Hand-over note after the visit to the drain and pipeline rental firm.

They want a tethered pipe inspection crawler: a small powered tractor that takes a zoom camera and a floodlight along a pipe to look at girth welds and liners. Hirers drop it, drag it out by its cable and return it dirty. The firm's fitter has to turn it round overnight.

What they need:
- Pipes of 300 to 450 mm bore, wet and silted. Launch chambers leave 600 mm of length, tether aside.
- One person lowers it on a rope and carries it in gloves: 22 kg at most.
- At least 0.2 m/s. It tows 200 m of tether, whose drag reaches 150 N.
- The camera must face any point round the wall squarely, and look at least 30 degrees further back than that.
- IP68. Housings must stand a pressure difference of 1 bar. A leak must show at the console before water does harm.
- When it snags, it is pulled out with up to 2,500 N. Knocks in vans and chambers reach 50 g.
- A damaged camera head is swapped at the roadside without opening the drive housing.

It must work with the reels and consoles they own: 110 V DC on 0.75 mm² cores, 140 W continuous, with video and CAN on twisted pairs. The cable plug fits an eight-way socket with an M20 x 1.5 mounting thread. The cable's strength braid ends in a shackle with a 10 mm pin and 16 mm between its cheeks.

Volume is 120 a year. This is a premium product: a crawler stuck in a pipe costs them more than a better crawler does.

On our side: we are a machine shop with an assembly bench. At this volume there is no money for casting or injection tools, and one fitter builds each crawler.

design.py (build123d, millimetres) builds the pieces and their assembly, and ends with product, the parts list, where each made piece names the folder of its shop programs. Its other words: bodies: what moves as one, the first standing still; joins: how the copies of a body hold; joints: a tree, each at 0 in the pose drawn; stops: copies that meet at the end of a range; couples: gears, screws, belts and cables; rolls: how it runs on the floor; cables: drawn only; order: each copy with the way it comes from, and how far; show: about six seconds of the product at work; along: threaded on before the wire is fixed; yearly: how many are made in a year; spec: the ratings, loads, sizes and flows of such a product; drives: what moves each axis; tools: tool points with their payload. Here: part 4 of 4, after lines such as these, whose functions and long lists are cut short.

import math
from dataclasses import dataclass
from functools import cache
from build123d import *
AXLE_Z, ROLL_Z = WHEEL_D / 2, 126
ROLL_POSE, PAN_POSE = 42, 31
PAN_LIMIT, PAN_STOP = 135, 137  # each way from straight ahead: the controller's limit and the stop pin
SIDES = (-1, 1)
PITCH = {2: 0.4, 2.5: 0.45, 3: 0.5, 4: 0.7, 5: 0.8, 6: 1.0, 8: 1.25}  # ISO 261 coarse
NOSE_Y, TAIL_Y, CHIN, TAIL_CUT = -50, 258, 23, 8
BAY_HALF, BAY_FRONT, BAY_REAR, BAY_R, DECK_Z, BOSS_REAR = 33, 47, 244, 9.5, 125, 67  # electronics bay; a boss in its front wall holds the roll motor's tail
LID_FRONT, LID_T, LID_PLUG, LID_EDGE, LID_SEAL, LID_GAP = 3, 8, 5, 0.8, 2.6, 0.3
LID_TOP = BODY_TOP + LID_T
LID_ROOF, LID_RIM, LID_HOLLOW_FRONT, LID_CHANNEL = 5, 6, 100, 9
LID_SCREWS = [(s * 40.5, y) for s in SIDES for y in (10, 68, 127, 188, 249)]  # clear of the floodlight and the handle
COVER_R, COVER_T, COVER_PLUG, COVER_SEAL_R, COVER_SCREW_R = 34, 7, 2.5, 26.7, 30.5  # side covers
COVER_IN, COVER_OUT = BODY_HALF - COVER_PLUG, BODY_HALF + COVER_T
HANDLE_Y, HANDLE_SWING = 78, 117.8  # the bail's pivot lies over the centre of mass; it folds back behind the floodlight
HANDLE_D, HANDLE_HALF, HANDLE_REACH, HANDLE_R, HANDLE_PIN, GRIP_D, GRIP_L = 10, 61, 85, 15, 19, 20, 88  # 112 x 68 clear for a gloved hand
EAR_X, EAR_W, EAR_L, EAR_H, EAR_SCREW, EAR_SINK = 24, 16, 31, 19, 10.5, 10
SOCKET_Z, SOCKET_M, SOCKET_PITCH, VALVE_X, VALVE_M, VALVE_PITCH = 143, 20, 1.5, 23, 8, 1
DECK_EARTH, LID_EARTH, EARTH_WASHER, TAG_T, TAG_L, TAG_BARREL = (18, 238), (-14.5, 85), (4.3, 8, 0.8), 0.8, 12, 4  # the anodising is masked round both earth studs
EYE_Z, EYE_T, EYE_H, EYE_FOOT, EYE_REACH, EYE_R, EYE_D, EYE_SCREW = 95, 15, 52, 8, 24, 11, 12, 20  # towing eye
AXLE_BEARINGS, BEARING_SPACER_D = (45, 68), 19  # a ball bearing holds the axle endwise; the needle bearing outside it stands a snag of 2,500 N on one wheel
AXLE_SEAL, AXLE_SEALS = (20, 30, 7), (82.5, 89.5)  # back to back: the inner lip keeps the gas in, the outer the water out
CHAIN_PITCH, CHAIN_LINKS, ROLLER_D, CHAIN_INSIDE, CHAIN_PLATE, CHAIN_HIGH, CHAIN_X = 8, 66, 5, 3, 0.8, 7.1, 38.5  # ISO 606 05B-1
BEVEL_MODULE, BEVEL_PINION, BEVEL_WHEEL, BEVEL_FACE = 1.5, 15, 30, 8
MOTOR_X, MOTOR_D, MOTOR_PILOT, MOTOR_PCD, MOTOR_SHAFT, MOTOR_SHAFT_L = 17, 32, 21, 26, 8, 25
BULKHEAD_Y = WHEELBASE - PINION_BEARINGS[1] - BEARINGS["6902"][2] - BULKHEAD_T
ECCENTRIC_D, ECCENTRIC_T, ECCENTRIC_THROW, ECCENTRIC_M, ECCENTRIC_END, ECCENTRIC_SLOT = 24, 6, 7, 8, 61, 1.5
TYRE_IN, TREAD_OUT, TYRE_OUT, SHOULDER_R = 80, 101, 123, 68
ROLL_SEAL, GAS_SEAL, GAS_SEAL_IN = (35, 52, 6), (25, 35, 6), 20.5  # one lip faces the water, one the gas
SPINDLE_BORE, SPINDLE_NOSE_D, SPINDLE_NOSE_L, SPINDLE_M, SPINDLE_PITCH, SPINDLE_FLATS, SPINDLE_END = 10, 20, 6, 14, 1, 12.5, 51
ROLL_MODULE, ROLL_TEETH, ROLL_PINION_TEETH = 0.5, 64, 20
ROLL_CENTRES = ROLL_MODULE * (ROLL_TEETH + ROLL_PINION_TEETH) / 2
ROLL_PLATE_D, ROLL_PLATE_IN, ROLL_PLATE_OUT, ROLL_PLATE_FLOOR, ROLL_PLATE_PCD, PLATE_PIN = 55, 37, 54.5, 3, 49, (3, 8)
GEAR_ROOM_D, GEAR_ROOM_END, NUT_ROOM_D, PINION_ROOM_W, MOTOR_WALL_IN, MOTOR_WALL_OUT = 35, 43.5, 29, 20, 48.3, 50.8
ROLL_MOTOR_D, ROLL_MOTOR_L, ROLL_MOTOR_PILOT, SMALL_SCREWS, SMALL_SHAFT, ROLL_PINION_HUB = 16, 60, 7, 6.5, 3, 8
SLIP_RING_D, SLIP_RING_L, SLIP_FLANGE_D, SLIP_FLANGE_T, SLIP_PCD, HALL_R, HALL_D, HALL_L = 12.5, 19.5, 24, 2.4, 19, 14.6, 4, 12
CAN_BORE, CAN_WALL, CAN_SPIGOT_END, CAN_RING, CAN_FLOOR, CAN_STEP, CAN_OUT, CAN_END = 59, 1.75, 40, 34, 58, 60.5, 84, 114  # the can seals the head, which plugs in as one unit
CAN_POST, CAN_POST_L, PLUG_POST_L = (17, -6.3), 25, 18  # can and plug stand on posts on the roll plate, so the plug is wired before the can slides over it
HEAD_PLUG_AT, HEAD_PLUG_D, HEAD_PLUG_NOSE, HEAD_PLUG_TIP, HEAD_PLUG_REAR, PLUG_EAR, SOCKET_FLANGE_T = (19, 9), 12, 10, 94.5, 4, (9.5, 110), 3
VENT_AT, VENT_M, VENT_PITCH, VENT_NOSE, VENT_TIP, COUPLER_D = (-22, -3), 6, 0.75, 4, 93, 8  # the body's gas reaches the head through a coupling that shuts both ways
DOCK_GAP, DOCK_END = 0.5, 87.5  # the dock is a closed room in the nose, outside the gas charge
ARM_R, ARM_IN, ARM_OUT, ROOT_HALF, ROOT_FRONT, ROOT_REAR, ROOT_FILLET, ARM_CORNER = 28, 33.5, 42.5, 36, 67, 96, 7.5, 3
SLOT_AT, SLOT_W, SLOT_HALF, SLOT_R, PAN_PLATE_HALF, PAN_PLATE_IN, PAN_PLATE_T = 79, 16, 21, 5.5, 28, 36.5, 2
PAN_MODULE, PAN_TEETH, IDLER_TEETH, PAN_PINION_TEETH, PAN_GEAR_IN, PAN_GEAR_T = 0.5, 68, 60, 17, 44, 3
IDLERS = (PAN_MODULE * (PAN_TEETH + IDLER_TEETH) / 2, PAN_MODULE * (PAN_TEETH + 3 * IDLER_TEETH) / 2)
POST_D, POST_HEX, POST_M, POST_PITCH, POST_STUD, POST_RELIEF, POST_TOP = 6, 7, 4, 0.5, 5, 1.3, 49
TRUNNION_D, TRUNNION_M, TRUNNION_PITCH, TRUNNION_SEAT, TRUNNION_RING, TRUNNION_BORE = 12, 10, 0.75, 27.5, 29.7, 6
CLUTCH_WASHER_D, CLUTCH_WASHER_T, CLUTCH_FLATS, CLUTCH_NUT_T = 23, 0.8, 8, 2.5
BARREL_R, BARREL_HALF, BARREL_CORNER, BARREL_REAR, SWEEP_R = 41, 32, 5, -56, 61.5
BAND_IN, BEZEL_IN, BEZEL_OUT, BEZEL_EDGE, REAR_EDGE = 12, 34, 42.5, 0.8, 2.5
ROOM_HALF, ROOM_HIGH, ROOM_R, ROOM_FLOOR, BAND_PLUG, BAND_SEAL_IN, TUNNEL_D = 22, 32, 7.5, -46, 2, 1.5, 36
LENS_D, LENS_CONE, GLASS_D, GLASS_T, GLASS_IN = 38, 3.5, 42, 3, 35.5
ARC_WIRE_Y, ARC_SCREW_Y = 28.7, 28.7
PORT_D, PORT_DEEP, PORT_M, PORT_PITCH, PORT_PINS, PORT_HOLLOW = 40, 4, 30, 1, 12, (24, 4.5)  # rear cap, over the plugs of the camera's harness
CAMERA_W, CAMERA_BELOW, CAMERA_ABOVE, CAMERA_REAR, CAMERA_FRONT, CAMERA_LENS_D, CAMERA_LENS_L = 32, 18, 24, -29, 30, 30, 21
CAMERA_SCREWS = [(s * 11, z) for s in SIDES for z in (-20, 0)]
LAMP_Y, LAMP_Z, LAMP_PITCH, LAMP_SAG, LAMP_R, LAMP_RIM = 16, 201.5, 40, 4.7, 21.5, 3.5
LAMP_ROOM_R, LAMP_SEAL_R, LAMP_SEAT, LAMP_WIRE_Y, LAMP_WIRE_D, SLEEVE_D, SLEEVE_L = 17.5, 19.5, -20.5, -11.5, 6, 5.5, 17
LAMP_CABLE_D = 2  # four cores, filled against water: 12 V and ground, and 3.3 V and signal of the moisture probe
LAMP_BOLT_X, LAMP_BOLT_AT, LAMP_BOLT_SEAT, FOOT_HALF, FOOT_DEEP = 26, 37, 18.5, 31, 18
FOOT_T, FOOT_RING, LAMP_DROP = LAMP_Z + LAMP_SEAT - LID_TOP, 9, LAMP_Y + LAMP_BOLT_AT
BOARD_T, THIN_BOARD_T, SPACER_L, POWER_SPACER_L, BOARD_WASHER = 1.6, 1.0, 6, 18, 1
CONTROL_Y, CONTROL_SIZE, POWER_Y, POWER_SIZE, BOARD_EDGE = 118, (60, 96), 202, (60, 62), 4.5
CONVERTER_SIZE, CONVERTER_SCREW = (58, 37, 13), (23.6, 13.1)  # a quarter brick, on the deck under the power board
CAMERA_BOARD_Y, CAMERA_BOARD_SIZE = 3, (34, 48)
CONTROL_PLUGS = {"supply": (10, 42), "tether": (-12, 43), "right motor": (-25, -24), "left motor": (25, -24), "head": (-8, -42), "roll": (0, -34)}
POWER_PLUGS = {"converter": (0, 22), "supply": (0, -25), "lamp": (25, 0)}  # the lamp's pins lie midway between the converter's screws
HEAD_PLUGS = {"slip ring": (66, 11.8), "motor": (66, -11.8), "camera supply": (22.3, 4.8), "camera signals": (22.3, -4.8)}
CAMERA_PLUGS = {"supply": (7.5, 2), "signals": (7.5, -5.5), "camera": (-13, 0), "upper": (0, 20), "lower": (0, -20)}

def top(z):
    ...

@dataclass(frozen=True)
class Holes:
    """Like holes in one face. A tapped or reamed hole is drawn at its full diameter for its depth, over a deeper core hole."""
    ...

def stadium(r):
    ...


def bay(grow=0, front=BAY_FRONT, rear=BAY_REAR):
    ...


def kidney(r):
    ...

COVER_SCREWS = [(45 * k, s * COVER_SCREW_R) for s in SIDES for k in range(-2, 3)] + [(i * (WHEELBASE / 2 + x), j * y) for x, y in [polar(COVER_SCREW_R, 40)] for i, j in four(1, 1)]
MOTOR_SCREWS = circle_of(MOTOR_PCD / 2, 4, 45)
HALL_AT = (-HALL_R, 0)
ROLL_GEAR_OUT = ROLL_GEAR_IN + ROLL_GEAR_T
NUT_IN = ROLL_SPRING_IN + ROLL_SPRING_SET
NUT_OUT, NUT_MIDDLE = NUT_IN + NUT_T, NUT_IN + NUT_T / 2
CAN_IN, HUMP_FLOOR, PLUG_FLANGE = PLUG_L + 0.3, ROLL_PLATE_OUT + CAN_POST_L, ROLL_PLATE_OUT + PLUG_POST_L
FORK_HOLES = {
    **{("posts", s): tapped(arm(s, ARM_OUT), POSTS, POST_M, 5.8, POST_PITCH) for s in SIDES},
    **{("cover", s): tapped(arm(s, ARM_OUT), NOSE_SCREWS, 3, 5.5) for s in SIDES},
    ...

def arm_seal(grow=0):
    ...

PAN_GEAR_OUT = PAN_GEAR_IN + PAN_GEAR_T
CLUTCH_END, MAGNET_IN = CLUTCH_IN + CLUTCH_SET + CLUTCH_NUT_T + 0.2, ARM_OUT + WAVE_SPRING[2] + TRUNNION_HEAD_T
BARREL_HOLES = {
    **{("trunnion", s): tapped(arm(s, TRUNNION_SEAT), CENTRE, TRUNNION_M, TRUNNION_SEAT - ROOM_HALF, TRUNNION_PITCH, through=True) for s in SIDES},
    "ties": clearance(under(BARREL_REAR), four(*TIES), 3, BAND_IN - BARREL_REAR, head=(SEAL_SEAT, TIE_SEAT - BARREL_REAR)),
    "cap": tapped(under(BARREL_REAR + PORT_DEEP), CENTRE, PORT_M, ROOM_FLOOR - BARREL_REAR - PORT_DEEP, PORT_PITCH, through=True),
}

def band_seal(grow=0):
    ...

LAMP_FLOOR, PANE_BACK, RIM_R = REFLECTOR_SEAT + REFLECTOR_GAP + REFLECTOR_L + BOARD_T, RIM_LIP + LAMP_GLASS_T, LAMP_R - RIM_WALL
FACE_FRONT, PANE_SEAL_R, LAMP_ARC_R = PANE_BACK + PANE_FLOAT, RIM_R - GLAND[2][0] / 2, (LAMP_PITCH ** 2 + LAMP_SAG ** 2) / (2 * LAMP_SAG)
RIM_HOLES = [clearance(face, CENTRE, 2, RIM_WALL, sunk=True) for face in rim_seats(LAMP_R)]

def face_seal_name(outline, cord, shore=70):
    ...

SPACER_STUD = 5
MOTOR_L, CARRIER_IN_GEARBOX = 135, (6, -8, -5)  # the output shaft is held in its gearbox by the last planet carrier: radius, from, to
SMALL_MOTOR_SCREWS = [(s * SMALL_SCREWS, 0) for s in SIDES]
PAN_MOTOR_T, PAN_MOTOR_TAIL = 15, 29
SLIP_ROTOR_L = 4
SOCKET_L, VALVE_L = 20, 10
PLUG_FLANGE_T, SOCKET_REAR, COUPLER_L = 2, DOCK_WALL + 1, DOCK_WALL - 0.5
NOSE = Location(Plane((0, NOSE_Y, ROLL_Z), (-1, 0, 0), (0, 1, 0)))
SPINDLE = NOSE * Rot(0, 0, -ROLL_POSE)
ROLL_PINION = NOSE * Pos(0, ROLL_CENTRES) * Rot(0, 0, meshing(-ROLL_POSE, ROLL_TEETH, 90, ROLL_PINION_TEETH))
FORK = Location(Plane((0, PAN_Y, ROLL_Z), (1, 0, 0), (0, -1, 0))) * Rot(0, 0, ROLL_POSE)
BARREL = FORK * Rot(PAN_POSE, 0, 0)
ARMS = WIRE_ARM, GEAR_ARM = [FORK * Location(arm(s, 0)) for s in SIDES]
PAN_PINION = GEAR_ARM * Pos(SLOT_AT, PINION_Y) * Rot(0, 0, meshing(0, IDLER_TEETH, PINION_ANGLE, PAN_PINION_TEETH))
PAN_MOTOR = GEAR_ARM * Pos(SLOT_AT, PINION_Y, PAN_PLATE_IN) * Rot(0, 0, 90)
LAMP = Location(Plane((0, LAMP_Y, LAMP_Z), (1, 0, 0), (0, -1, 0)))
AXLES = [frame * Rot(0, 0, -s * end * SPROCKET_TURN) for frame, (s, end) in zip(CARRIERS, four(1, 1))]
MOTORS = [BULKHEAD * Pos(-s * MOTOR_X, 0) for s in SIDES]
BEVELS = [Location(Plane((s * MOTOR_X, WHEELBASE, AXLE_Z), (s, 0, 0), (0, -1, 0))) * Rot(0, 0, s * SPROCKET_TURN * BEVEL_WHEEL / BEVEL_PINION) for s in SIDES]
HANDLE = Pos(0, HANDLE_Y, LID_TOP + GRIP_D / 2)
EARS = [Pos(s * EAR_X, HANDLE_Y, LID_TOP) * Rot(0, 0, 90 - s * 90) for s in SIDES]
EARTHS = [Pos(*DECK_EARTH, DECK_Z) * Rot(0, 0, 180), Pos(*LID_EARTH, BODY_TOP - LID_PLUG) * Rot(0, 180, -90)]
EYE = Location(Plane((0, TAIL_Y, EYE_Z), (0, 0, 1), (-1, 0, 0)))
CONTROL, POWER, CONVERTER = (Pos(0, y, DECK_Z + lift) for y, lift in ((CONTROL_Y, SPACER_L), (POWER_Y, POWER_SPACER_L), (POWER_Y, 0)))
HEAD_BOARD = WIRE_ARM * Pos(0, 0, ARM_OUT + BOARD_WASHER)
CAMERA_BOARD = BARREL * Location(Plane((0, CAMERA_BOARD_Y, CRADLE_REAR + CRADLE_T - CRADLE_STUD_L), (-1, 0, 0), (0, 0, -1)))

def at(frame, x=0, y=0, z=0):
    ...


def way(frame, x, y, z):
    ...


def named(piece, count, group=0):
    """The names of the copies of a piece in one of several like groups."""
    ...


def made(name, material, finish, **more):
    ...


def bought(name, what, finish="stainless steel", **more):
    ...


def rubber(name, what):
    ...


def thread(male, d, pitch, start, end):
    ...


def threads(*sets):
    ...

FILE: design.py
def on_axis(male, d, pitch, start, end):
    return thread(male, d, pitch, (0, 0, start), (0, 0, end))


def spacer(name, length):
    return bought(name, f"hexagon spacer M3 x {length}, male and female", "nickel", material="brass C360",
                  threads=[on_axis(True, 3, 0.5, 0, -SPACER_STUD), on_axis(False, 3, 0.5, length, length - min(length - 1, 7))])


def put(names, source=None, travel=30, **more):
    return {"put": [names] if isinstance(names, str) else names, **({"from": list(source), "travel": travel} if source else {}), **more}


def group(name, *steps):
    return {"group": name, "steps": list(steps)}


def sprung_in(names):
    """An O-ring is stretched over its shaft, an X-ring folded into its bore, and let go in the groove"""
    return put(names, in_place="opened")


def cable(d, colour, *points):
    return {"d": d, "finish": f"{colour} plastic", "through": [[body, at(frame, *point), way(frame, *heading)] for body, frame, point, heading in points]}


ALU, STAINLESS, SHAFT_STEEL, BRASS = "aluminium 6061-T6", "stainless steel 303", "stainless steel 316", "brass C360"
GREY, BRIGHT, BLACK = "#8b8d96 anodised aluminium", "aluminium", "black anodised aluminium"
DRIVE_MOTOR = "DC motor 36 V 50 W 5200 rpm with 32 mm planetary gearbox 103:1 (8 N m, 10 briefly), keyed 8 mm shaft and encoder"
ROLL_MOTOR = "DC motor 12 V 2 W with 16 mm planetary gearbox 370:1 (0.5 N m, 0.75 briefly) and encoder"
PAN_GEARMOTOR = "DC motor 12 V 1 W, 12 mm, with self-locking worm gearbox 480:1 (0.18 N m) and encoder"
SLIP_RING = "capsule slip ring 12.5 mm, 12 ways of 2 A"
REAR_ROLL_BEARING = "deep groove ball bearing 6905, 25 x 42 x 9"
NEEDLE_BEARING = "needle roller bearing NA 4902 with inner ring, 15 x 28 x 13"
AXLE_STEEL = "stainless steel 17-4 PH"  # aged to H1025
UP, DOWN, FORWARD, BACK, WORLD_FRAME = (0, 0, 1), (0, 0, -1), (0, -1, 0), (0, 1, 0), Location()
CORNERS = ("right front", "right rear", "left front", "left rear")  # as the crawler drives: its right side is -x
AHEAD, ASTERN = way(BARREL, 0, 0, 1), way(BARREL, 0, 0, -1)
OUTWARD = WIRE_SIDE, GEAR_SIDE = [way(frame, 0, 0, 1) for frame in ARMS]
TRUNNION_THREAD = on_axis(True, TRUNNION_M, TRUNNION_PITCH, ROOM_HALF, TRUNNION_SEAT - 2 * TRUNNION_PITCH)


def axle_name(k):
    return f"{('Stub axle', 'Drive axle')[k % 2]}-{k // 2 + 1}"


def key_name(k):
    return f"{('Sprocket key', 'Drive key')[k % 2]}-{k // 2 + 1}"


def rings(bearing, n):
    return [f"{bearing} bearing outer-{n}", f"{bearing} bearing inner-{n}"]


def axle_steps(k):
    """The inner rings are pressed on; the needles wait in the carrier, and the ball bearing slides in behind them."""
    out, inside = way(AXLES[k], 0, 0, 1), way(AXLES[k], 0, 0, -1)
    return [group(f"{CORNERS[k]} axle", put(axle_name(k)), put(f"Needle bearing inner-{k + 1}", inside, 75), put(f"Axle spacer-{k + 1}", inside, 65), put(rings("Axle", k + 1), inside, 50)),
            group(f"{CORNERS[k]} carrier", put(f"Bearing carrier-{k + 1}"), put(f"Needle bearing outer-{k + 1}", inside, 50), put(f"@{CORNERS[k]} axle", inside, 80), *[put(seal, out, 50) for seal in named("Axle seal", 2, k)],
                  sprung_in(f"Carrier seal-{k + 1}"))]


def side_steps(n):
    """A side cover is built up with its two axles, its tensioner and its chain."""
    out, inside, axles, m = (SIDES[n], 0, 0), (-SIDES[n], 0, 0), (2 * n, 2 * n + 1), n + 1
    return [*axle_steps(axles[0]), *axle_steps(axles[1]),
            group(f"tensioner {m}", put(f"Chain eccentric-{m}"), sprung_in(f"Eccentric seal-{m}"), *[put(f"{piece}-{m}", inside) for piece in ("Chain shoe", "Shoe washer", "Shoe screw")]),
            group(f"side {m}", put(f"Side cover-{m}"), *[put(f"@{CORNERS[k]} carrier", out, 50) for k in axles], put(named("Carrier screw", 8, n), out, 75),
                  put(f"@tensioner {m}", inside), put(f"Eccentric washer-{m}", out), put(f"Eccentric nut-{m}", out),
                  put(named("Axle shim", 2, n), inside, 40), *[put(key_name(k), way(AXLES[k], 0, 1, 0), 35) for k in axles], put(named("Sprocket", 2, n), inside, 40), put(f"Chain-{m}", in_place="wound"),
                  put(f"Bevel wheel-{m}", inside), put(named("Stack washer", 2, n), inside), put(named("Stack screw", 2, n), inside), put(f"Cover seal-{m}", inside, 50))]


def motor_steps(n):
    return [group(f"motor {n}", put([f"Drive motor-{n}", f"Drive motor shaft-{n}"]), put(f"Motor key-{n}", way(BEVELS[n - 1], 0, 1, 0))),
            group(f"pinion {n}", put(f"Bevel pinion-{n}"), put(rings("Pinion", 2 * n - 1), FORWARD), put(f"Pinion spacer-{n}", FORWARD), put(rings("Pinion", 2 * n), FORWARD))]


def cover_steps(n):
    return [put(names, OUTWARD[n]) for names in (f"Arm seal-{n + 1}", f"Arm cover-{n + 1}", named("Sealing washer", 2, n) + named("Sealing washer", 2, 6 + n), named("Arm screw", 2, n) + named("Nose screw", 2, n))]


def wheel_steps(k):
    out, n = way(AXLES[k], 0, 0, 1), k + 1
    return [put(f"Hub key-{n}", way(AXLES[k], 0, 1, 0), 90), put(f"Hub spacer-{n}", out, 65), put(f"End washer-{n}", out), put(f"End screw-{n}", out),
            group(f"{CORNERS[k]} wheel", put(f"Wheel disc-{n}"), put(f"Tyre-{n}", in_place="poured")),  # pressed and cured on its disc
            put(f"@{CORNERS[k]} wheel", out, 50), put(named("Wheel screw", 4, k), out, 50)]


def earth_steps(n, source):
    return [put(f"Earth {piece}-{n}", source, 60) for piece in ("washer", "tag", "screw")]


def barrel_move(x, y, z):
    return [round(v, 3) for v in (BARREL * Pos(x, y, z)).position - BARREL.position]


# Screws, set screws and both trunnions go in with medium threadlocker. Bevel gears, chains, needle bearings and both clutches are greased; each clutch nut is set with a torque gauge on its axis.
# The camera's harness goes through the wire trunnion with its two small plugs on, which are of different series and cannot be swapped, and is plugged in through the barrel's open rear; the slip ring's is plugged in before its arm is closed.
# The leads of roll motor, home sensor and slip ring are soldered to the head's plug in the open; the can goes on last, and comes off without touching them.
ORDER = [
    *motor_steps(1), *motor_steps(2),
    *[group(f"{name.lower()} board", put(f"{name} board-1"), put(f"Moisture probe-{n + 1}", source)) for n, (name, source) in enumerate((("Control", UP), ("Head", WIRE_SIDE), ("Lamp", FORWARD)))],
    group("pinions", put("Pinion block-1"), *[put(f"@pinion {n}", FORWARD, 50) for n in (1, 2)]),
    group("motors", put("Motor bulkhead-1"), put(named("Drive dowel", 2), BACK), *[put(f"@motor {n}", FORWARD, 65) for n in (1, 2)], put(named("Motor screw", 8), BACK, 40),
          put("@pinions", BACK), put(named("Block screw", 4), BACK, 45)),
    *side_steps(0), *side_steps(1),
    group("bezel", put("Bezel-1"), put(named("Ring gasket", 2), ASTERN), put(named("Ring window", 2), ASTERN), put("Lens window-1", ASTERN), put("Lens seal-1", ASTERN), put("Lens cushion-1", ASTERN)),
    group("camera", put("Camera cradle-1"), put(named("Cradle standoff", 2), AHEAD, 50), put("Zoom camera-1", way(BARREL, 0, 1, 0), 50),
          put(named("Camera screw", 4), way(BARREL, 0, -1, 0)), put("Desiccant-2", way(BARREL, 1, 0, 0)), put("Camera board-1", ASTERN), put(named("Board screw", 2, 4), ASTERN)),
    group("front", put("Front housing-1"), put(named("Ring board", 2), AHEAD), put(named("Ring board screw", 4), AHEAD), put("Housing seal-2", AHEAD), put("@bezel", AHEAD),
          put(named("Bezel screw", 4), ASTERN), put("Housing seal-1", ASTERN), put("@camera", ASTERN, 40), put(named("Cradle screw", 2), ASTERN, 60)),
    group("cap", put("Rear cap-1"), sprung_in("Cap seal-1")),
    group("barrel", put("Barrel-1"), put("@front", AHEAD, 70), put(named("Sealing washer", 4, 1), ASTERN, 50), put(named("Tie screw", 4), ASTERN, 85)),
    group("wire trunnion", put("Wire trunnion-1"), put("Wave spring-1", GEAR_SIDE), sprung_in("Trunnion seal-1")),
    group("drive trunnion", put("Drive trunnion-1"), sprung_in("Trunnion seal-2")),
    group("spindle", put("Roll spindle-1"), sprung_in("Spindle seal-1")),
    group("pan motor", put("Pan plate-1"), put(["Pan motor-1", "Pan motor shaft-1"], WIRE_SIDE), put(named("Pan motor screw", 2), GEAR_SIDE), put("Pan pinion-1", GEAR_SIDE),
          put("Pinion set screw-2", way(PAN_PINION, 0, 1, 0))),
    group("fork", put("Fork-1"), put("@spindle", BACK), put(named("Flange screw", 4), BACK, 65),
          *[step for n, out in enumerate(OUTWARD) for step in (sprung_in(f"Pan seal-{n + 1}"), put(rings("Pan", n + 1), out), put(named("Idler post", 2, n), out))],
          put("@barrel", FORWARD, 110), put("Stop pin-1", GEAR_SIDE), put("@wire trunnion", WIRE_SIDE, 35), put("@drive trunnion", GEAR_SIDE, 35),
          put("@pan motor", GEAR_SIDE, 35), put(named("Pan plate screw", 2), GEAR_SIDE), *[put(f"{piece}-1", GEAR_SIDE) for piece in ("Pan wheel", "Pan washer", "Clutch spring", "Clutch nut")],
          put("Pan idler-1", GEAR_SIDE), put("Pan idler-2", GEAR_SIDE), put("Ring magnet-1", WIRE_SIDE), put(named("Board washer", 2), WIRE_SIDE), put("@head board", WIRE_SIDE),
          put(named("Head board screw", 2), WIRE_SIDE), put("@cap", path=[barrel_move(0, 0, -6.2), barrel_move(0, 4, -4.2), barrel_move(0, 60, 0)]), *cover_steps(1)),
    group("roll motor", put("Roll plate-1"), put(["Roll motor-1", "Roll motor shaft-1"], BACK), put(named("Roll motor screw", 2), FORWARD), put("Roll pinion-1", FORWARD),
          put("Pinion set screw-1", way(ROLL_PINION, 0, 1, 0)), put("Home sensor-1", BACK), put(["Slip ring stator-1", "Slip ring rotor-1"], BACK), put(named("Slip ring screw", 3), BACK, 60)),
    group("can", put("Head can-1"), put("Head vent-1", BACK, 55)),
    group("head", put("Head base-1"), put("Head key-1", FORWARD), put("Plate pin-1", BACK), put(rings("Roll", 1), FORWARD), put("Roll seal-1", FORWARD), put("Gas seal-1", BACK),
          put(rings("Rear roll", 1), BACK), put("@fork", FORWARD, 65), *[put(name, BACK) for name in ("Roll washer-1", "Roll gear-1", "Roll washer-2", "Roll spring-1", "Roll nut-1")],
          put("Nut set screw-1", way(SPINDLE, 0, -1, 0)), put("Home magnet-1", way(SPINDLE, 0, 1, 0)), put("@roll motor", BACK), put(named("Roll plate screw", 3), BACK, 85), *cover_steps(0),
          put(named("Plug post", 2), BACK, 65), put(named("Can post", 2), BACK, 65), put("Head plug-1", BACK, 50), put(named("Plug screw", 2), BACK, 50),
          sprung_in("Can seal-1"), put("@can", BACK, 85), put(named("Sealing washer", 2, 8), BACK, 40), put(named("Can screw", 2), BACK, 45), sprung_in(named("Plug seal", 2))),
    group("lamp face", put("Lamp face-1"), put("Pane seal-1", FORWARD), put("Lamp window-1", FORWARD), put("Lamp rim-1", FORWARD),
          *[put(f"Rim screw-{n + 1}", way(LAMP, *holes.face.z_dir)) for n, holes in enumerate(RIM_HOLES)]),
    group("lamp", put("Lamp housing-1"), put("@lamp board", FORWARD), put(named("Lamp board screw", 2), FORWARD), put(named("Reflector", 3), FORWARD), put("Lamp seal-1", FORWARD),
          put("@lamp face", FORWARD), put(named("Sealing washer", 4, 2), BACK), put(named("Lamp tie", 4), BACK, 45)),
    group("bracket", put("Lamp bracket-1"), put("Wire sleeve-1", DOWN), put("Bracket seal-1", DOWN), put("Bracket seal-2", UP)),
    group("handle", put("Handle-1"), put("Handle grip-1", along="Handle-1"), *[put(f"Handle ear-{n + 1}", path=[[-s * (EAR_W - 2), 0, 0], [0, -30, 0]]) for n, s in enumerate(SIDES)]),
    group("lid", put("Lid-1"), put("@handle", UP), put(named("Handle screw", 4), UP), put("Desiccant-1", DOWN), *earth_steps(2, DOWN),
          put("@bracket", UP, 45), put("@lamp", UP, 45), put(named("Lamp washer", 2), UP), put(named("Lamp bolt", 2), UP, 65)),
    put("Body-1"), put("@motors", (1, 0, 0), 90), put(named("Pull dowel", 2), UP, 60), put(named("Bulkhead screw", 4), UP, 60),
    *[step for n, s in enumerate(SIDES) for step in (put(f"@side {n + 1}", (s, 0, 0), 55), put(named("Cover screw", len(COVER_SCREWS), n), (s, 0, 0), 80))],
    put("Towing eye-1", BACK), put(named("Eye screw", 2), BACK, 50), *earth_steps(1, UP), put(["Fill valve-1", "Relief valve-1"], BACK), put("Tether socket-1", BACK),
    put("Head socket-1", FORWARD, 110), put(named("Socket screw", 2), FORWARD, 110), put("Gas coupler-1", FORWARD, 110),
    put("Converter-1", UP, 60), put(named("Converter screw", 4), UP, 60), put(named("Gap pad", 2), UP, 60),
    put(named("Board spacer", 4) + named("Power spacer", 4), UP, 60), put("@control board", UP, 60), put("Power board-1", UP, 60), put(named("Board screw", 8), UP, 60),
    put("Lid seal-1", UP), put("@lid", UP), put(named("Lid screw", len(LID_SCREWS)), UP, 75),
    put("@head", FORWARD, 120), *[put(f"Lock {piece}-{n + 1}", (s, 0, 0)) for n, s in enumerate(SIDES) for piece in ("washer", "screw")],
    *[step for k in range(4) for step in wheel_steps(k)],
]


def plug(body, frame, plugs, name, heading, lift=BOARD_T):
    return body, frame, (*plugs[name], lift), heading


def loose(point, heading):
    return "frame", WORLD_FRAME, point, heading


def above(frame, plugs, name, heading, high=12):
    return "frame", frame, (*plugs[name], BOARD_T + high), heading


def from_plug(frame, plugs, name):
    return plug("frame", frame, plugs, name, UP), above(frame, plugs, name, UP)


def to_plug(frame, plugs, name):
    return above(frame, plugs, name, DOWN), plug("frame", frame, plugs, name, DOWN)


def in_head(point, heading):
    return "frame", NOSE, point, heading


def to_head_plug(x, y):
    return in_head((HEAD_PLUG_AT[0] + x, HEAD_PLUG_AT[1] + y, PLUG_FLANGE - HEAD_PLUG_REAR), UP)


def from_head_socket(x, y):
    return in_head((HEAD_PLUG_AT[0] + x, HEAD_PLUG_AT[1] + y, DOCK_END + SOCKET_REAR), UP)


def to_earth(n, side=0):
    return "frame", EARTHS[n], (TAG_L, side, EARTH_WASHER[2] + TAG_BARREL / 2), (-1, 0, 0)


def slip_ring_pair(y):
    """Two of the slip ring's leads: over its back, down its side and up into the plug."""
    back, lane, end = ROLL_PLATE_OUT + SLIP_RING_L, (8.8, y + 0.5), (HEAD_PLUG_AT[0] - 1, HEAD_PLUG_AT[1] + y - 1)
    return cable(1.3, "yellow", in_head((0, y, back), UP), in_head((lane[0] / 2, y + 0.25, back + 4.4), (1, 0, 0)), in_head((*lane, back), DOWN), in_head((*lane, 67), DOWN),
                 in_head(((lane[0] + end[0]) / 2, (lane[1] + end[1]) / 2, 61.3), (end[0] - lane[0], end[1] - lane[1], 0)), to_head_plug(-1, y - 1))

def camera_harness(name, board_plug, side, flat=False):
    """From the head board, over the ring magnet and down the hollow trunnion, then round the camera board's edge into a flat plug, or through the hollow of the rear cap into an upright one."""
    x, y = CAMERA_PLUGS[board_plug]
    end = [("barrel", CAMERA_BOARD, (x + 7, y, 4), (-1, 0, 0)), plug("barrel", CAMERA_BOARD, CAMERA_PLUGS, board_plug, (-1, 0, 0), BOARD_T + 1)] if flat else [
        ("barrel", CAMERA_BOARD, (x + 7, y, 6), (-1, 0, 0.5)), ("barrel", CAMERA_BOARD, (x + 2.5, y, 9), (-1, 0, 0)), plug("barrel", CAMERA_BOARD, CAMERA_PLUGS, board_plug, DOWN, BOARD_T + 4)]
    return (plug("fork", HEAD_BOARD, HEAD_PLUGS, name, (-1, 0, 0.1), 2), ("fork", WIRE_ARM, (12, side * 3.5, ARM_WIRES + 1.3), (-1, -side * 0.2, 0.3)),
            ("fork", WIRE_ARM, (4, side * 1.2, ARM_WIRES + 2.3), (-1, 0, 0)), ("fork", WIRE_ARM, (0, side * 0.8, MAGNET_IN + 1), DOWN), ("barrel", WIRE_ARM, (0, side * 0.8, ROOM_HALF + 1.5), DOWN),
            ("barrel", BARREL, (1 - SIDE_WIRES, side * 0.8, -6), DOWN), ("barrel", BARREL, (-SIDE_WIRES - 0.5, CAMERA_BOARD_Y + y, -38), DOWN), *end)


MOTOR_TAIL, SOCKET_IN, CONVERTER_REAR = BULKHEAD_Y - MOTOR_L, TAIL_Y - SOCKET_L, POWER_Y + CONVERTER_SIZE[1] / 2
SLIP_FRONT, ARM_WIRES, BOARD_WIRES = ROLL_PLATE_OUT - SLIP_ROTOR_L, ARM_OUT + 5, BOARD_T + 2
SIDE_WIRES = ROOM_HALF - 2.5
# Supply rails
#   110 V DC, 2 A from the console through the tether; its stop buttons are in series ahead of the tether and cut every drive. 200 m of 0.75 mm2 cores leave 92 V at the peak load.
#   The console's 110 V is isolated from earth; an insulation monitor between both cores and the protective conductor cuts it at 50 kohm, and so does a break in that conductor.
#   Protective conductor, 0.75 mm2, on the socket's leading eighth pin: to the stud on the deck, and from there to the stud under the lid, which carries the bail.
#   36 V, 5.5 A from the fused, isolated converter on the deck: no motor current flows in the signal ground. Fuse F1 on the power board.
#   36 V to the two wheel bridges (limited to 1.9 A each, which is the peak torque) on the control board; 4.5 A with all else. 12 V, 1 A from the power board's converter U1 for the floodlight, behind fuse F2.
#   12 V, 2 A from the control board's converter U9, which the controller switches, for the head alone: the roll motor (limited to 0.15 A, its peak torque), and behind
#   the fast 1.5 A fuse F1 camera, ring light and pan motor (1 A), on two ways of the head's plug and of the slip ring for each pole.
#   3.3 V for controller, CAN and wheel encoders from converter U3, straight from the 36 V: a short in the head opens F1, and the wheels still drive.
#   The floodlight's moisture probe has its 3.3 V from U3 too, with a resistor in this lead and in the signal's, so that a short in a flooded floodlight doesn't stop the controller.
#   3.3 V behind F1: regulator U10 for the roll encoder and the home sensor, and one on the head board for its controller and sensors.
# Drivers and inputs
#   tether: CAN and balanced video on a twisted pair each, and the signal ground: control board J2.
#   wheel motors and encoders: control board U4, U5, plugs J3, J4. Roll motor, encoder and home sensor: control board U6, plug J6, through the head's plug.
#   floodlight: power board Q1, which switches its 12 V, plug J3; its moisture probe is read through the same plug, and on to the control board with the supply. Pan motor, encoder and angle sensor: head board U4, U5, plug J2, fed through the head's plug and the slip ring.
#   zoom camera and ring lights: camera board, plugs J2 to J4, fed through the hollow trunnion. Inclinometer, pressure sensor and the hull's moisture probe: on the control board; the head's moisture probe: on the head board.
CABLES = [
    cable(2, "red", loose((3, SOCKET_IN, SOCKET_Z - 5), FORWARD), loose((6, CONVERTER_REAR, DECK_Z + 8), FORWARD)),
    cable(1.8, "#9acd32", loose((-5, SOCKET_IN, SOCKET_Z - 5), FORWARD), loose((-9, SOCKET_IN - 8, DECK_Z + 8), (-0.6, -0.3, -0.7)), loose((-6, SOCKET_IN - 2.5, DECK_Z + 3), (0.8, 0.6, 0)), to_earth(0, 0.9)),
    cable(1.8, "#9acd32", ("frame", EARTHS[0], (TAG_L, -0.9, EARTH_WASHER[2] + TAG_BARREL / 2), (1, 0, 0)), loose((-14, SOCKET_IN + 2, DECK_Z + 3), (-1, 0, 0)), loose((-24, SOCKET_IN + 1, DECK_Z + 14), UP),
          loose((-24, SOCKET_IN - 1, 152), (0, -0.2, 1)), loose((-23, POWER_Y + 22, 163), FORWARD), loose((-17, 170, 165), FORWARD), loose((-24, 140, 156), FORWARD),
          loose((-17, LID_EARTH[1] + 30, 160), (0.3, -1, 0)), to_earth(1)),
    cable(2.5, "red", loose((-17, CONVERTER_REAR, DECK_Z + 8), BACK), loose((-17, SOCKET_IN, SOCKET_Z + 3), UP), loose((-9, SOCKET_IN - 5, 163), (1, -1, 0.3)), *to_plug(POWER, POWER_PLUGS, "converter")),
    cable(2, "blue", loose((-4, SOCKET_IN, SOCKET_Z + 5), FORWARD), loose((-10, POWER_Y + 20, 156), (-0.3, -1, 0.5)), loose((-13, POWER_Y - 22, 159), FORWARD), *to_plug(CONTROL, CONTROL_PLUGS, "tether")),
    cable(2.5, "red", *from_plug(POWER, POWER_PLUGS, "supply"), loose((4, POWER_Y - 33, 164), (0.5, -1, 0)), *to_plug(CONTROL, CONTROL_PLUGS, "supply")),
    *[cable(3, "black", loose((s * (MOTOR_X + 11), MOTOR_TAIL + 6, AXLE_Z + 8.5), (s * 0.4, 1, 0.3)), loose((s * 30, MOTOR_TAIL + 22, AXLE_Z + 12), BACK), loose((s * 27.5, BAY_FRONT + 11, DECK_Z - 2), UP),
            loose((s * 28, BAY_FRONT + 13, 140), (0, 0.2, 1)), loose((s * 27, 79, 156), BACK), *to_plug(CONTROL, CONTROL_PLUGS, name)) for s, name in zip(SIDES, ("right motor", "left motor"))],
    cable(2, "black", from_head_socket(2.5, 1.5), loose((-21, 61, 147), (0.1, 0.6, 1)), loose((-9, 74, 155), (1, 0.8, 0)), *to_plug(CONTROL, CONTROL_PLUGS, "roll")),
    cable(2.5, "yellow", from_head_socket(0, -1.5), loose((-19, 63, 143), (0, 0.6, 1)), loose((-14.5, 71.5, 152), (1, 0.8, 0)), *to_plug(CONTROL, CONTROL_PLUGS, "head")),
    cable(1.5, "black", in_head((0, ROLL_CENTRES - ROLL_MOTOR_D / 2, MOTOR_WALL_OUT + ROLL_MOTOR_L - 3), (0, -0.4, -1)), in_head((0, 11.7, 98), DOWN), in_head((0, 11.7, HUMP_FLOOR), DOWN),
          in_head((7.5, 11.5, 66), DOWN), in_head((12.8, 11.5, 60.7), (1, 0, 0)), to_head_plug(-1, 2.5)),
    cable(1.2, "grey", in_head((*HALL_AT, NUT_MIDDLE - HALL_D / 2 + HALL_L), UP), in_head((-10, -5.5, 66), (1, -0.7, 0.3)), in_head((0, -7.9, 66), (1, 0, -0.1)),
          in_head((11, -3, 62), (1, 0.9, -0.2)), in_head((17.5, 3.5, 61.5), (1, 1, 0.3)), to_head_plug(2, -2)),
    *[slip_ring_pair(y) for y in (-3, -1.5, 0, 1.5)],  # a pair each for 12 V, ground, CAN and video
    cable(LAMP_CABLE_D, "white", ("frame", LAMP, (0, LAMP_WIRE_Y, -LAMP_FLOOR), DOWN), ("frame", LAMP, (0, LAMP_WIRE_Y, 5 - LAMP_BOLT_AT), DOWN), loose((0, LAMP_DROP, LAMP_Z + LAMP_WIRE_Y - 5), DOWN),
          loose((0, LAMP_DROP, LID_TOP - LID_ROOF), DOWN), loose((0, LAMP_DROP + 5, 163), BACK), loose((2, LID_HOLLOW_FRONT - 4, 161), BACK), loose((19, 143, 160), (0.2, 1, 0)),
          loose((24, POWER_Y - 10, 164), BACK), *to_plug(POWER, POWER_PLUGS, "lamp")),
    cable(2, "yellow", ("fork", SPINDLE, (0, 0, SLIP_FRONT), DOWN), ("fork", FORK, (0, 0, -SLOT_AT - 9), UP), ("fork", WIRE_ARM, (SLOT_AT, 0, 9), UP), ("fork", WIRE_ARM, (SLOT_AT + 2, 11, ARM_OUT - 3), UP),
          ("fork", WIRE_ARM, (SLOT_AT - 5, 11.8, ARM_WIRES - 0.5), (-1, 0, 0)), plug("fork", HEAD_BOARD, HEAD_PLUGS, "slip ring", (-1, 0, -0.1), 2)),
    cable(1.5, "black", ("fork", PAN_MOTOR, (4 - PAN_MOTOR_TAIL, 0, -PAN_MOTOR_T), DOWN), ("fork", WIRE_ARM, (SLOT_AT, 13, -4), (0, -0.2, 1)), ("fork", WIRE_ARM, (SLOT_AT + 4, 2, 20), (0, -0.5, 1)),
          ("fork", WIRE_ARM, (SLOT_AT + 2, -11, ARM_OUT - 3), UP), ("fork", WIRE_ARM, (SLOT_AT - 5, -11.8, ARM_WIRES - 0.5), (-1, 0, 0)), plug("fork", HEAD_BOARD, HEAD_PLUGS, "motor", (-1, 0, -0.1), 2)),
    cable(1.4, "red", *camera_harness("camera supply", "supply", 1, flat=True)), cable(1.4, "black", *camera_harness("camera signals", "signals", -1)),
    cable(0.5, "white", ("barrel", BARREL, (CAMERA_W / 2, -4, CAMERA_REAR + 5), (1, 0, -0.5)), ("barrel", BARREL, (SIDE_WIRES, 0, -32), DOWN), ("barrel", BARREL, (SIDE_WIRES, CAMERA_BOARD_Y, -39), DOWN),
          plug("barrel", CAMERA_BOARD, CAMERA_PLUGS, "camera", (1, 0, -0.3), BOARD_WIRES)),
    *[cable(0.9, colour, ("barrel", BARREL, (s * x, s * ARC_WIRE_Y, BEZEL_IN), DOWN), ("barrel", BARREL, (s * x, s * ARC_WIRE_Y, 0), DOWN),
            ("barrel", BARREL, (s * x / 2, CAMERA_BOARD_Y + s * 26.5, -38), DOWN), plug("barrel", CAMERA_BOARD * Pos(-s * x / 2, 0), CAMERA_PLUGS, name, (0, -s, -0.3), BOARD_WIRES))
      for s, name in zip(SIDES, ("lower", "upper")) for x, colour in zip(SIDES, ("red", "black"))],
]


def hinge(name, on, moves, frame, axis, **more):
    return {"name": name, "type": "hinge", "on": on, "moves": moves, "at": at(frame), "axis": list(axis), **more}


product = {
    "name": "Pipe inspection crawler with pan-and-roll camera",
    "yearly": 120,
    "pieces": {
        **made("Body", ALU, GREY), **made("Lid", ALU, GREY), **made("Side cover", ALU, GREY), **made("Handle", "stainless steel 304", "stainless steel"),
        **made("Handle ear", STAINLESS, "stainless steel"), **made("Towing eye", STAINLESS, "stainless steel"), **made("Motor bulkhead", ALU, BRIGHT), **made("Pinion block", ALU, BRIGHT),
        **made("Bearing carrier", STAINLESS, "stainless steel"), **made("Stub axle", AXLE_STEEL, "stainless steel"), **made("Drive axle", AXLE_STEEL, "stainless steel"),
        **made("Axle spacer", STAINLESS, "stainless steel"), **made("Pinion spacer", STAINLESS, "stainless steel"), **made("Sprocket", "steel C45", "blackened steel"),
        **made("Chain eccentric", STAINLESS, "stainless steel", threads=[on_axis(True, ECCENTRIC_M, PITCH[ECCENTRIC_M], COVER_OUT, ECCENTRIC_END)]),
        **made("Chain shoe", "acetal (POM)", "white plastic"), **made("Hub spacer", ALU, BRIGHT), **made("Wheel disc", ALU, "#6f6d72 anodised aluminium"),
        **made("Tyre", "rubber NBR", "#77757a rubber"), **made("Head base", STAINLESS, "stainless steel"),
        **made("Roll spindle", SHAFT_STEEL, "stainless steel", threads=[on_axis(True, SPINDLE_M, SPINDLE_PITCH, ROLL_GEAR_OUT, SPINDLE_END)]),
        **made("Roll gear", "phosphor bronze", "bronze"), **made("Roll washer", "stainless steel 304", "stainless steel"), **made("Roll pinion", STAINLESS, "stainless steel"),
        **made("Roll nut", BRASS, "brass", threads=[on_axis(False, SPINDLE_M, SPINDLE_PITCH, NUT_IN, NUT_OUT)]), **made("Roll plate", ALU, BRIGHT), **made("Head can", ALU, GREY),
        **made("Fork", ALU, BRIGHT, threads=threads(*[FORK_HOLES["posts", s] for s in SIDES])), **made("Arm cover", ALU, GREY),
        **made("Idler post", STAINLESS, "stainless steel", threads=[on_axis(True, POST_M, POST_PITCH, ARM_OUT - POST_STUD, ARM_OUT - POST_RELIEF)]),
        **made("Pan wheel", "phosphor bronze", "bronze"), **made("Pan idler", BRASS, "brass"), **made("Pan pinion", STAINLESS, "stainless steel"),
        **made("Pan plate", ALU, BRIGHT), **made("Pan washer", "stainless steel 304", "stainless steel"),
        **made("Drive trunnion", STAINLESS, "stainless steel", threads=[TRUNNION_THREAD, on_axis(True, TRUNNION_M, TRUNNION_PITCH, PAN_GEAR_OUT, CLUTCH_END)]),
        **made("Wire trunnion", STAINLESS, "stainless steel", threads=[TRUNNION_THREAD]),
        **made("Barrel", ALU, GREY, threads=threads(BARREL_HOLES["cap"], *[BARREL_HOLES["trunnion", s] for s in SIDES])),
        **made("Rear cap", ALU, GREY, threads=[on_axis(True, PORT_M, PORT_PITCH, BARREL_REAR + PORT_DEEP + 2 * PORT_PITCH, ROOM_FLOOR)]),
        **made("Front housing", ALU, "#3a2f31 anodised aluminium"), **made("Bezel", STAINLESS, "polished stainless steel"), **made("Ring window", "acrylic", "clear"),
        **made("Ring gasket", "rubber NBR", "black rubber"), **made("Lamp rim", ALU, BRIGHT),
        **made("Camera cradle", "aluminium 5052-H32", BRIGHT), **made("Lamp housing", ALU, BLACK), **made("Lamp face", ALU, BRIGHT), **made("Lamp window", "acrylic", "clear"),
        **made("Lamp bracket", ALU, GREY),
        **{k: v for name in ("Control", "Power", "Head", "Camera") for k, v in made(f"{name} board", "FR4", "green plastic").items()},
        **made("Ring board", "FR4", "white plastic"), **made("Lamp board", "FR4", "white plastic"),
        **bought("Drive motor", DRIVE_MOTOR, "steel", grams=480, threads=threads(Holes(top(0), MOTOR_SCREWS, 3, 6))), **bought("Drive motor shaft", DRIVE_MOTOR, "steel", grams=12),
        **bought("Roll motor", ROLL_MOTOR, "steel", grams=55, threads=threads(Holes(top(0), SMALL_MOTOR_SCREWS, 2, 4))), **bought("Roll motor shaft", ROLL_MOTOR, "steel", grams=1),
        **bought("Pan motor", PAN_GEARMOTOR, "steel", grams=20, threads=threads(Holes(top(0), SMALL_MOTOR_SCREWS, 2, 4))), **bought("Pan motor shaft", PAN_GEARMOTOR, "steel", grams=1),
        **bought("Slip ring stator", SLIP_RING, "black plastic", grams=8), **bought("Slip ring rotor", SLIP_RING, "black plastic", grams=2),
        **bought("Bevel wheel", "straight bevel gear, module 1.5, 30 teeth, hardened, bore 15 with keyway", "steel", material="case-hardening steel 16MnCr5"),
        **bought("Bevel pinion", "straight bevel gear, module 1.5, 15 teeth, hardened, ground 15 mm shank, bore 8 with keyway", "steel", material="case-hardening steel 16MnCr5"),
        **bought("Chain", f"roller chain ISO 05B-1, {CHAIN_LINKS} links", "blackened steel", grams=95),
        **bought("Converter", "isolated DC-DC converter, quarter brick with leads, 66 to 160 V in, 36 V 200 W out, with input fuse and filter", "black plastic", material="aluminium 6061-T6", grams=80),
        **bought("Gap pad", "soft thermal gap pad 12 x 20 x 6.5, 3 W/m K, self-adhesive", "grey rubber", material="silicone", grams=4),
        **bought("Head plug", "blind-mate plug, 17 ways of 1.5 A, sealed unmated, floating two-hole flange, 12 mm shell with O-ring, solder cups", grams=16),
        **bought("Head socket", "blind-mate socket with leads, 17 ways of 1.5 A, gas-tight unmated, floating insert, two-hole flange, 12 mm shell with O-ring"),
        **bought("Head vent", "self-sealing gas nipple 4 mm with a membrane that stops water, M6 x 0.75 with O-ring", grams=3, threads=[on_axis(True, VENT_M, VENT_PITCH, 0, HUMP_FLOOR - CAN_OUT)]),
        **bought("Gas coupler", "self-sealing blind-mate gas coupler for a 4 mm nipple, press-in cartridge 8 mm with O-ring", grams=3),
        **bought("Relief valve", "relief valve 0.8 bar with bleed knob, M8 x 1 with O-ring", grams=12, threads=[on_axis(True, VALVE_M, VALVE_PITCH, 0, -VALVE_L)]),
        **bought("Earth tag", "ring terminal M4 for 1.5 mm2, tinned", "nickel", material="copper"), **bought("Earth washer", "serrated lock washer DIN 6798 A 4.3, stainless"),
        **bought("Rear roll bearing outer", REAR_ROLL_BEARING, "steel", grams=28), **bought("Rear roll bearing inner", REAR_ROLL_BEARING, "steel", grams=14),
        **bought("Needle bearing outer", NEEDLE_BEARING, "steel", grams=21), **bought("Needle bearing inner", NEEDLE_BEARING, "steel", grams=14),
        **bought("Moisture probe", "humidity sensor 2.5 x 2.5 x 0.9, 3.3 V, with voltage output and membrane", "black plastic", material="FR4"),
        **bought("Zoom camera", "block camera module 12 V 3 W, 10x optical zoom, autofocus", "black plastic", grams=85, threads=threads(Holes(Plane.XZ.offset(CAMERA_BELOW), CAMERA_SCREWS, 2, 4))),
        **bought("Lens window", "sapphire window 42 x 3", "clear", material="glass", grams=16), **bought("Reflector", "LED reflector 34 mm, 25 degrees, metallised, self-adhesive", "chrome", material="PC", grams=2),
        **bought("Tether socket", "sealed circular bulkhead socket, 8 ways, 10 A, IP68, M20 x 1.5 with O-ring", grams=70, threads=[on_axis(True, SOCKET_M, SOCKET_PITCH, 0, -SOCKET_L)]),
        **bought("Fill valve", "gas fill valve with cap, M8 x 1 with O-ring", grams=12, threads=[on_axis(True, VALVE_M, VALVE_PITCH, 0, -VALVE_L)]),
        **bought("Home sensor", "Hall switch 3.3 V in a 4 mm barrel", grams=1), **bought("Home magnet", "MAGNET 3x2", "nickel"),
        **bought("Ring magnet", "ring magnet 20 x 10 x 3 N42, magnetised across", "nickel", grams=5), **bought("Desiccant", "self-adhesive silica gel tablet", "white plastic", grams=3),
        **{k: v for name, size in (("Axle", "6002"), ("Pinion", "6902"), ("Roll", "6005"), ("Pan", "6801")) for part in ("outer", "inner") for k, v in bought(f"{name} bearing {part}", f"BEARING {size}", "steel").items()},
        **{k: v for name, size in (("Axle seal", AXLE_SEAL), ("Roll seal", ROLL_SEAL), ("Gas seal", GAS_SEAL))
           for k, v in rubber(name, "radial shaft seal {} x {} x {} NBR, pressure type for 5 bar, with dust lip and stainless spring".format(*size)).items()},
        **rubber("Pan seal", "X-ring 12.42 x 1.78 NBR 70"),
        **rubber("Lid seal", face_seal_name(bay(LID_SEAL), 2)), **rubber("Cover seal", face_seal_name(stadium(COVER_SEAL_R), 1.5)), **rubber("Arm seal", face_seal_name(arm_seal(), 2, 50)),
        **rubber("Housing seal", face_seal_name(band_seal(), 1)), **rubber("Lamp seal", face_seal_name(kidney(LAMP_SEAL_R), 1.5)),
        **rubber("Pane seal", face_seal_name(kidney(PANE_SEAL_R), 2, 50)),
        **rubber("Carrier seal", "ORING 35.5x1.5"), **rubber("Plug seal", "ORING 61x2"), **rubber("Spindle seal", "ORING 17.5x1.5"), **rubber("Trunnion seal", "ORING 9x1.5"),
        **rubber("Cap seal", "ORING 37.5x1.5"), **rubber("Lens seal", "ORING 42x1.5"), **rubber("Bracket seal", "ORING 9x1.5"),
        **rubber("Can seal", "ORING 56.5x1.5"), **rubber("Eccentric seal", "ORING 21.5x1.5"), **rubber("Handle grip", "rubber grip sleeve 20 x 88 for a 10 mm rod"),
        **rubber("Wire sleeve", "sealing feed-through sleeve 6 x 2 x 17 NBR"), **rubber("Lens cushion", "flat gasket 44 x 36 x 0.5 NBR"),
        **bought("Sprocket key", "parallel key DIN 6885 B 5 x 5 x 10", "steel"), **bought("Drive key", "parallel key DIN 6885 A 5 x 5 x 30", "steel"),
        **bought("Hub key", "parallel key DIN 6885 A 5 x 5 x 18, stainless"), **bought("Motor key", "parallel key DIN 6885 A 2 x 2 x 20", "steel"), **bought("Axle shim", "shim ring 15 x 20 x 1", "steel"),
        **bought("Stack washer", "shaft-end washer 5.3 x 20 x 3, hardened", "steel", material="steel C45"), **bought("End washer", "countersunk shaft-end washer 28 x 4 for M6, stainless"), **bought("Shoe washer", "washer DIN 9021 M3"),
        **bought("Eccentric washer", "ISO7089 M8"), **bought("Eccentric nut", "ISO4035 M8"), **bought("Drive dowel", "ISO2338 4x12", "steel"),
        **bought("Pull dowel", "pull dowel DIN 7979 D 5 x 12 with M3 thread, hardened", "steel"), **bought("Head key", "ISO2338 4x24"), **bought("Plate pin", "ISO2338 3x8"),
        **bought("Lamp washer", "ISO7089 M4"), **bought("Board washer", "nylon washer 2.2 x 5 x 1", "white plastic", material="PA6"),
        **bought("Sealing washer", "bonded sealing washer M3, 3.6 x 7.5 x 1, stainless"), **bought("Lock washer", "bonded sealing washer M4, 4.5 x 8 x 1, stainless"),
        **bought("Clutch spring", "disc spring DIN 2093 C 22.5, 22.5 x 11.2 x 0.6, free height 1.4", "steel", material="spring steel"),
        **bought("Roll spring", "disc spring DIN 2093 C 28, 28 x 14.2 x 0.8, free height 1.8", "steel", material="spring steel"),
        **bought("Wave spring", "wave spring washer 12.2 x 15, free height 2", "steel", material="spring steel", grams=0.2),
        **bought("Clutch nut", "panel nut M10 x 0.75 with thread-locking patch", threads=[on_axis(False, TRUNNION_M, TRUNNION_PITCH, 0, CLUTCH_NUT_T)]),
        **spacer("Board spacer", SPACER_L), **spacer("Power spacer", POWER_SPACER_L), **spacer("Can post", CAN_POST_L), **spacer("Plug post", PLUG_POST_L), **bought("Cradle standoff", "STANDOFF M3x6"),
        **bought("Stop pin", "dowel pin ISO 8734 3 x 12, hardened stainless", material="stainless steel 420"),
        **{name: {"bought": size, "finish": "stainless steel"} for size, names in {
            "ISO4762 M2x4": ("Camera screw",), "ISO4762 M2x5": ("Pan motor screw", "Slip ring screw"), "ISO4762 M2x6": ("Head board screw", "Ring board screw"),
            "ISO4762 M2.5x6": ("Pan plate screw", "Cradle screw", "Lamp board screw"), "ISO4762 M2.5x20": ("Bezel screw",), "ISO4762 M3x5": ("Board screw",), "ISO4762 M3x10": ("Motor screw",),
            "ISO4762 M3x12": ("Cover screw",), "ISO4762 M3x18": ("Converter screw",), "ISO4762 M3x6": ("Plug screw",), "ISO4762 M3x25": ("Roll plate screw",), "ISO4762 M3x30": ("Lamp tie",),
            "ISO4762 M3x40": ("Tie screw",), "ISO4762 M4x16": ("Lock screw", "Handle screw"), "ISO4762 M4x30": ("Block screw",), "ISO4762 M4x55": ("Lamp bolt",), "ISO4762 M5x12": ("Stack screw",),
            "ISO4762 M5x16": ("Wheel screw",), "ISO4762 M6x20": ("Eye screw",), "ISO10642 M2x6": ("Roll motor screw",), "ISO10642 M3x8": ("Carrier screw", "Socket screw"), "ISO10642 M3x12": ("Flange screw",),
            "ISO10642 M4x16": ("Lid screw",), "ISO10642 M6x16": ("End screw",), "ISO7380 M3x6": ("Arm screw", "Shoe screw"), "ISO7380 M3x14": ("Nose screw",), "ISO7380 M4x12": ("Bulkhead screw",),
            "ISO4762 M4x8": ("Earth screw",), "ISO7380 M3x10": ("Can screw",), "ISO10642 M2x5": ("Rim screw",), "ISO4026 M3x3": ("Pinion set screw",), "ISO4026 M2x4": ("Nut set screw",)}.items() for name in names},
    },
    "bodies": {
        "frame": ["Body-1"],
        "handle": ["Handle-1", "Handle grip-1"],
        **{f"{corner} wheel": [f"{piece}-{k + 1}" for piece in ("Axle spacer", "Hub key", "Axle shim", "Sprocket", "Stack washer", "Stack screw", "Hub spacer", "End washer", "End screw", "Wheel disc", "Tyre")]
           + [axle_name(k), key_name(k), *[f"Bevel wheel-{k // 2 + 1}"] * (k % 2), f"Axle bearing inner-{k + 1}", f"Needle bearing inner-{k + 1}", *named("Wheel screw", 4, k)] for k, corner in enumerate(CORNERS)},
        **{f"{side} motor": [f"Drive motor shaft-{n}", f"Motor key-{n}", f"Bevel pinion-{n}", f"Pinion spacer-{n}", *named("Pinion bearing inner", 2, n - 1)] for n, side in ((1, "right"), (2, "left"))},
        "roll motor": ["Roll motor shaft-1", "Roll pinion-1", "Pinion set screw-1"],
        # the slip ring's rotor is turned by its own wires; the roll gear is held by its clutch alone, and slips when the head is knocked
        "fork": ["Fork-1", "Roll spindle-1", "Spindle seal-1", "Roll gear-1", "Roll spring-1", "Roll nut-1", "Nut set screw-1", "Home magnet-1", "Slip ring rotor-1", "Stop pin-1",
                 "Roll bearing inner-1", "Rear roll bearing inner-1", "Pan plate-1", "Pan motor-1", "Head board-1", "Moisture probe-2", *named("Sealing washer", 4, 3),
                 *[name for piece in ("Flange screw", "Idler post", "Sealing washer", "Arm screw", "Nose screw") for name in named(piece, 4)],
                 *[name for piece in ("Roll washer", "Pan seal", "Pan bearing outer", "Arm seal", "Arm cover", "Pan plate screw", "Pan motor screw", "Board washer",
                                      "Head board screw") for name in named(piece, 2)]],
        "pan motor": ["Pan motor shaft-1", "Pan pinion-1", "Pinion set screw-2"], "first idler": ["Pan idler-1"], "second idler": ["Pan idler-2"],
        # the pan wheel is held by the clutch spring alone, and slips when the barrel is knocked
        "barrel": ["Barrel-1", "Rear cap-1", "Cap seal-1", "Front housing-1", "Bezel-1", "Lens window-1", "Lens seal-1", "Lens cushion-1", "Camera cradle-1", "Zoom camera-1", "Camera board-1",
                   "Desiccant-2", "Drive trunnion-1", "Wire trunnion-1", "Pan wheel-1", "Pan washer-1", "Clutch spring-1", "Clutch nut-1", "Wave spring-1", "Ring magnet-1",
                   *named("Sealing washer", 4, 1), *named("Board screw", 2, 4),
                   *[name for piece in ("Tie screw", "Bezel screw", "Ring board screw", "Camera screw") for name in named(piece, 4)],
                   *[name for piece in ("Pan bearing inner", "Trunnion seal", "Housing seal", "Ring window", "Ring gasket", "Ring board", "Cradle screw", "Cradle standoff") for name in named(piece, 2)]],
    },

    "joins": [
        *[[f"Tyre-{n}", f"Wheel disc-{n}", "overmould"] for n in range(1, 5)],
        *[[f"{piece} bearing inner-{k + 1}", axle_name(k), "press"] for piece in ("Axle", "Needle") for k in range(4)],
        *[[f"Needle bearing outer-{n}", f"Bearing carrier-{n}", "glue"] for n in range(1, 5)],  # retaining compound, which leaves the needles their play
        *[[f"Axle seal-{n + 1}", f"Bearing carrier-{n // 2 + 1}", "press"] for n in range(8)],
        *[[f"Moisture probe-{n + 1}", f"{name} board-1", "glue"] for n, name in enumerate(("Control", "Head", "Lamp"))],  # soldered
        *[[f"Pinion bearing inner-{n + 1}", f"Bevel pinion-{n // 2 + 1}", "press"] for n in range(4)],
        ["Handle grip-1", "Handle-1", "press"], ["Gap pad-1", "Body-1", "glue"], ["Gap pad-2", "Body-1", "glue"],
        *[[name, seat, "press"] for piece, seat in (("Drive dowel", "Motor bulkhead-1"), ("Pull dowel", "Body-1"), ("Pan bearing outer", "Fork-1")) for name in named(piece, 2)],
        *[[f"{piece}-1", "Head base-1", "press"] for piece in ("Roll bearing outer", "Rear roll bearing outer", "Head key", "Plate pin")], ["Gas coupler-1", "Body-1", "press"],
        *[[name, "Camera cradle-1", "press"] for name in named("Cradle standoff", 2)],  # self-clinching: the sheet flows into a groove under the head
        ["Roll seal-1", "Head base-1", "press"], ["Gas seal-1", "Head base-1", "press"], ["Wire sleeve-1", "Lamp bracket-1", "press"],
        ["Stop pin-1", "Fork-1", "glue"],  # the retaining compound also seals its hole
        *[[name, "Lamp board-1", "glue"] for name in named("Reflector", 3)],  # by their own adhesive tape
        ["Home magnet-1", "Roll nut-1", "glue"], ["Home sensor-1", "Roll plate-1", "glue"], ["Ring magnet-1", "Wire trunnion-1", "glue"],
        ["Desiccant-1", "Lid-1", "glue"], ["Desiccant-2", "Zoom camera-1", "glue"],
    ],
    "joints": [
        *[hinge(corner, "frame", f"{corner} wheel", frame * Pos(0, 0, AXLE_BEARINGS[1]), (1, 0, 0)) for corner, frame in zip(CORNERS, AXLES)],
        *[hinge(f"{side} motor", "frame", f"{side} motor", frame, BACK) for side, frame in zip(("right", "left"), MOTORS)],
        hinge("head roll", "frame", "fork", NOSE, FORWARD), hinge("roll motor", "frame", "roll motor", ROLL_PINION * Pos(0, 0, MOTOR_WALL_OUT), FORWARD),
        hinge("head pan", "fork", "barrel", FORK, GEAR_SIDE, range=[-PAN_LIMIT - PAN_POSE, PAN_LIMIT - PAN_POSE]),
        *[hinge(name, "fork", name, GEAR_ARM * Pos(x, 0, PAN_GEAR_OUT), GEAR_SIDE) for name, x in zip(("first idler", "second idler"), IDLERS)],
        hinge("pan motor", "fork", "pan motor", PAN_MOTOR, GEAR_SIDE),
        hinge("handle", "frame", "handle", HANDLE, (1, 0, 0), range=[0, HANDLE_SWING], holds_by="hand"),
    ],
    "stops": [{"joint": "handle", "at": 0, "between": ["Handle grip-1", "Lid-1"]}, {"joint": "handle", "at": HANDLE_SWING, "between": ["Handle-1", "Lamp housing-1"]}],
    "couples": [
        *[couple for n, side in enumerate(("right", "left")) for couple in (
            {"follows": f"{side} motor", "drive": f"{side} rear", "ratio": SIDES[n] * BEVEL_WHEEL / BEVEL_PINION, "between": [f"Bevel pinion-{n + 1}", f"Bevel wheel-{n + 1}"]},
            {"follows": f"{side} front", "drive": f"{side} rear", "between": named("Sprocket", 2, n), "belt": f"Chain-{n + 1}"})],
        {"follows": "roll motor", "drive": "head roll", "ratio": -ROLL_TEETH / ROLL_PINION_TEETH, "between": ["Roll pinion-1", "Roll gear-1"]},
        {"follows": "first idler", "drive": "head pan", "ratio": -PAN_TEETH / IDLER_TEETH, "between": ["Pan idler-1", "Pan wheel-1"]},
        {"follows": "second idler", "drive": "first idler", "ratio": -1, "between": ["Pan idler-2", "Pan idler-1"]},
        {"follows": "pan motor", "drive": "second idler", "ratio": -IDLER_TEETH / PAN_PINION_TEETH, "between": ["Pan pinion-1", "Pan idler-2"]},
    ],
    "drives": [
        *[{"joint": f"{side} rear", "by": [f"Drive motor-{n}", f"Drive motor shaft-{n}"], "rated": 10, "peak": 15, "speed": 150} for n, side in ((1, "right"), (2, "left"))],
        {"joint": "head roll", "by": ["Roll motor-1", "Roll motor shaft-1"], "rated": 0.85, "peak": 1.3, "speed": 30},
        {"joint": "head pan", "by": ["Pan motor-1", "Pan motor shaft-1"], "rated": 0.45, "peak": 0.6, "speed": 30},
    ],
    "tools": [{"on": "Lens window-1", "at": at(BARREL, 0, 0, GLASS_IN + GLASS_T), "payload_kg": 0}],
    "rolls": {"along": list(FORWARD), "wheels": [[corner, f"Tyre-{k + 1}"] for k, corner in enumerate(CORNERS)]},
    "cables": CABLES,
    "order": ORDER,
    "show": [
        {"move": {"head roll": -ROLL_POSE, "head pan": -PAN_POSE}, "seconds": 0.8}, {"light": True, "seconds": 0.3}, {"move": {"roll": 300}, "seconds": 1.5},
        {"move": {"head pan": 90 - PAN_POSE}, "seconds": 0.7}, {"move": {"head roll": 360 - ROLL_POSE}, "seconds": 2.2, "steady": True},
        {"move": {"head pan": -120 - PAN_POSE}, "seconds": 1}, {"move": {"roll": 0, "head pan": 0, "head roll": 360}, "seconds": 1.2},
    ],
    "spec": {
        "grams": 19000,
        "size": [2 * TYRE_OUT, None, None], "volts": 110, "watts": 140, "ip": 68,
        "loads": [{"on": "Towing eye-1", "newtons": 2500, "way": list(BACK), "at": at(EYE, 0, EYE_REACH + EYE_D / 2)}, {"in": "Body-1", "bar": 1},
                  # three times the crawler's weight on the bail: along its legs, and upward on the two ears when it stands
                  {"on": "Handle-1", "newtons": 560, "way": list(BACK), "at": at(HANDLE, 0, HANDLE_REACH - HANDLE_D / 2)},
                  *[{"on": f"Handle ear-{n + 1}", "newtons": 280, "way": list(UP), "at": at(frame, EAR_W / 4, 0, GRIP_D / 2 + HANDLE_D / 2)} for n, frame in enumerate(EARS)]],
    },
}
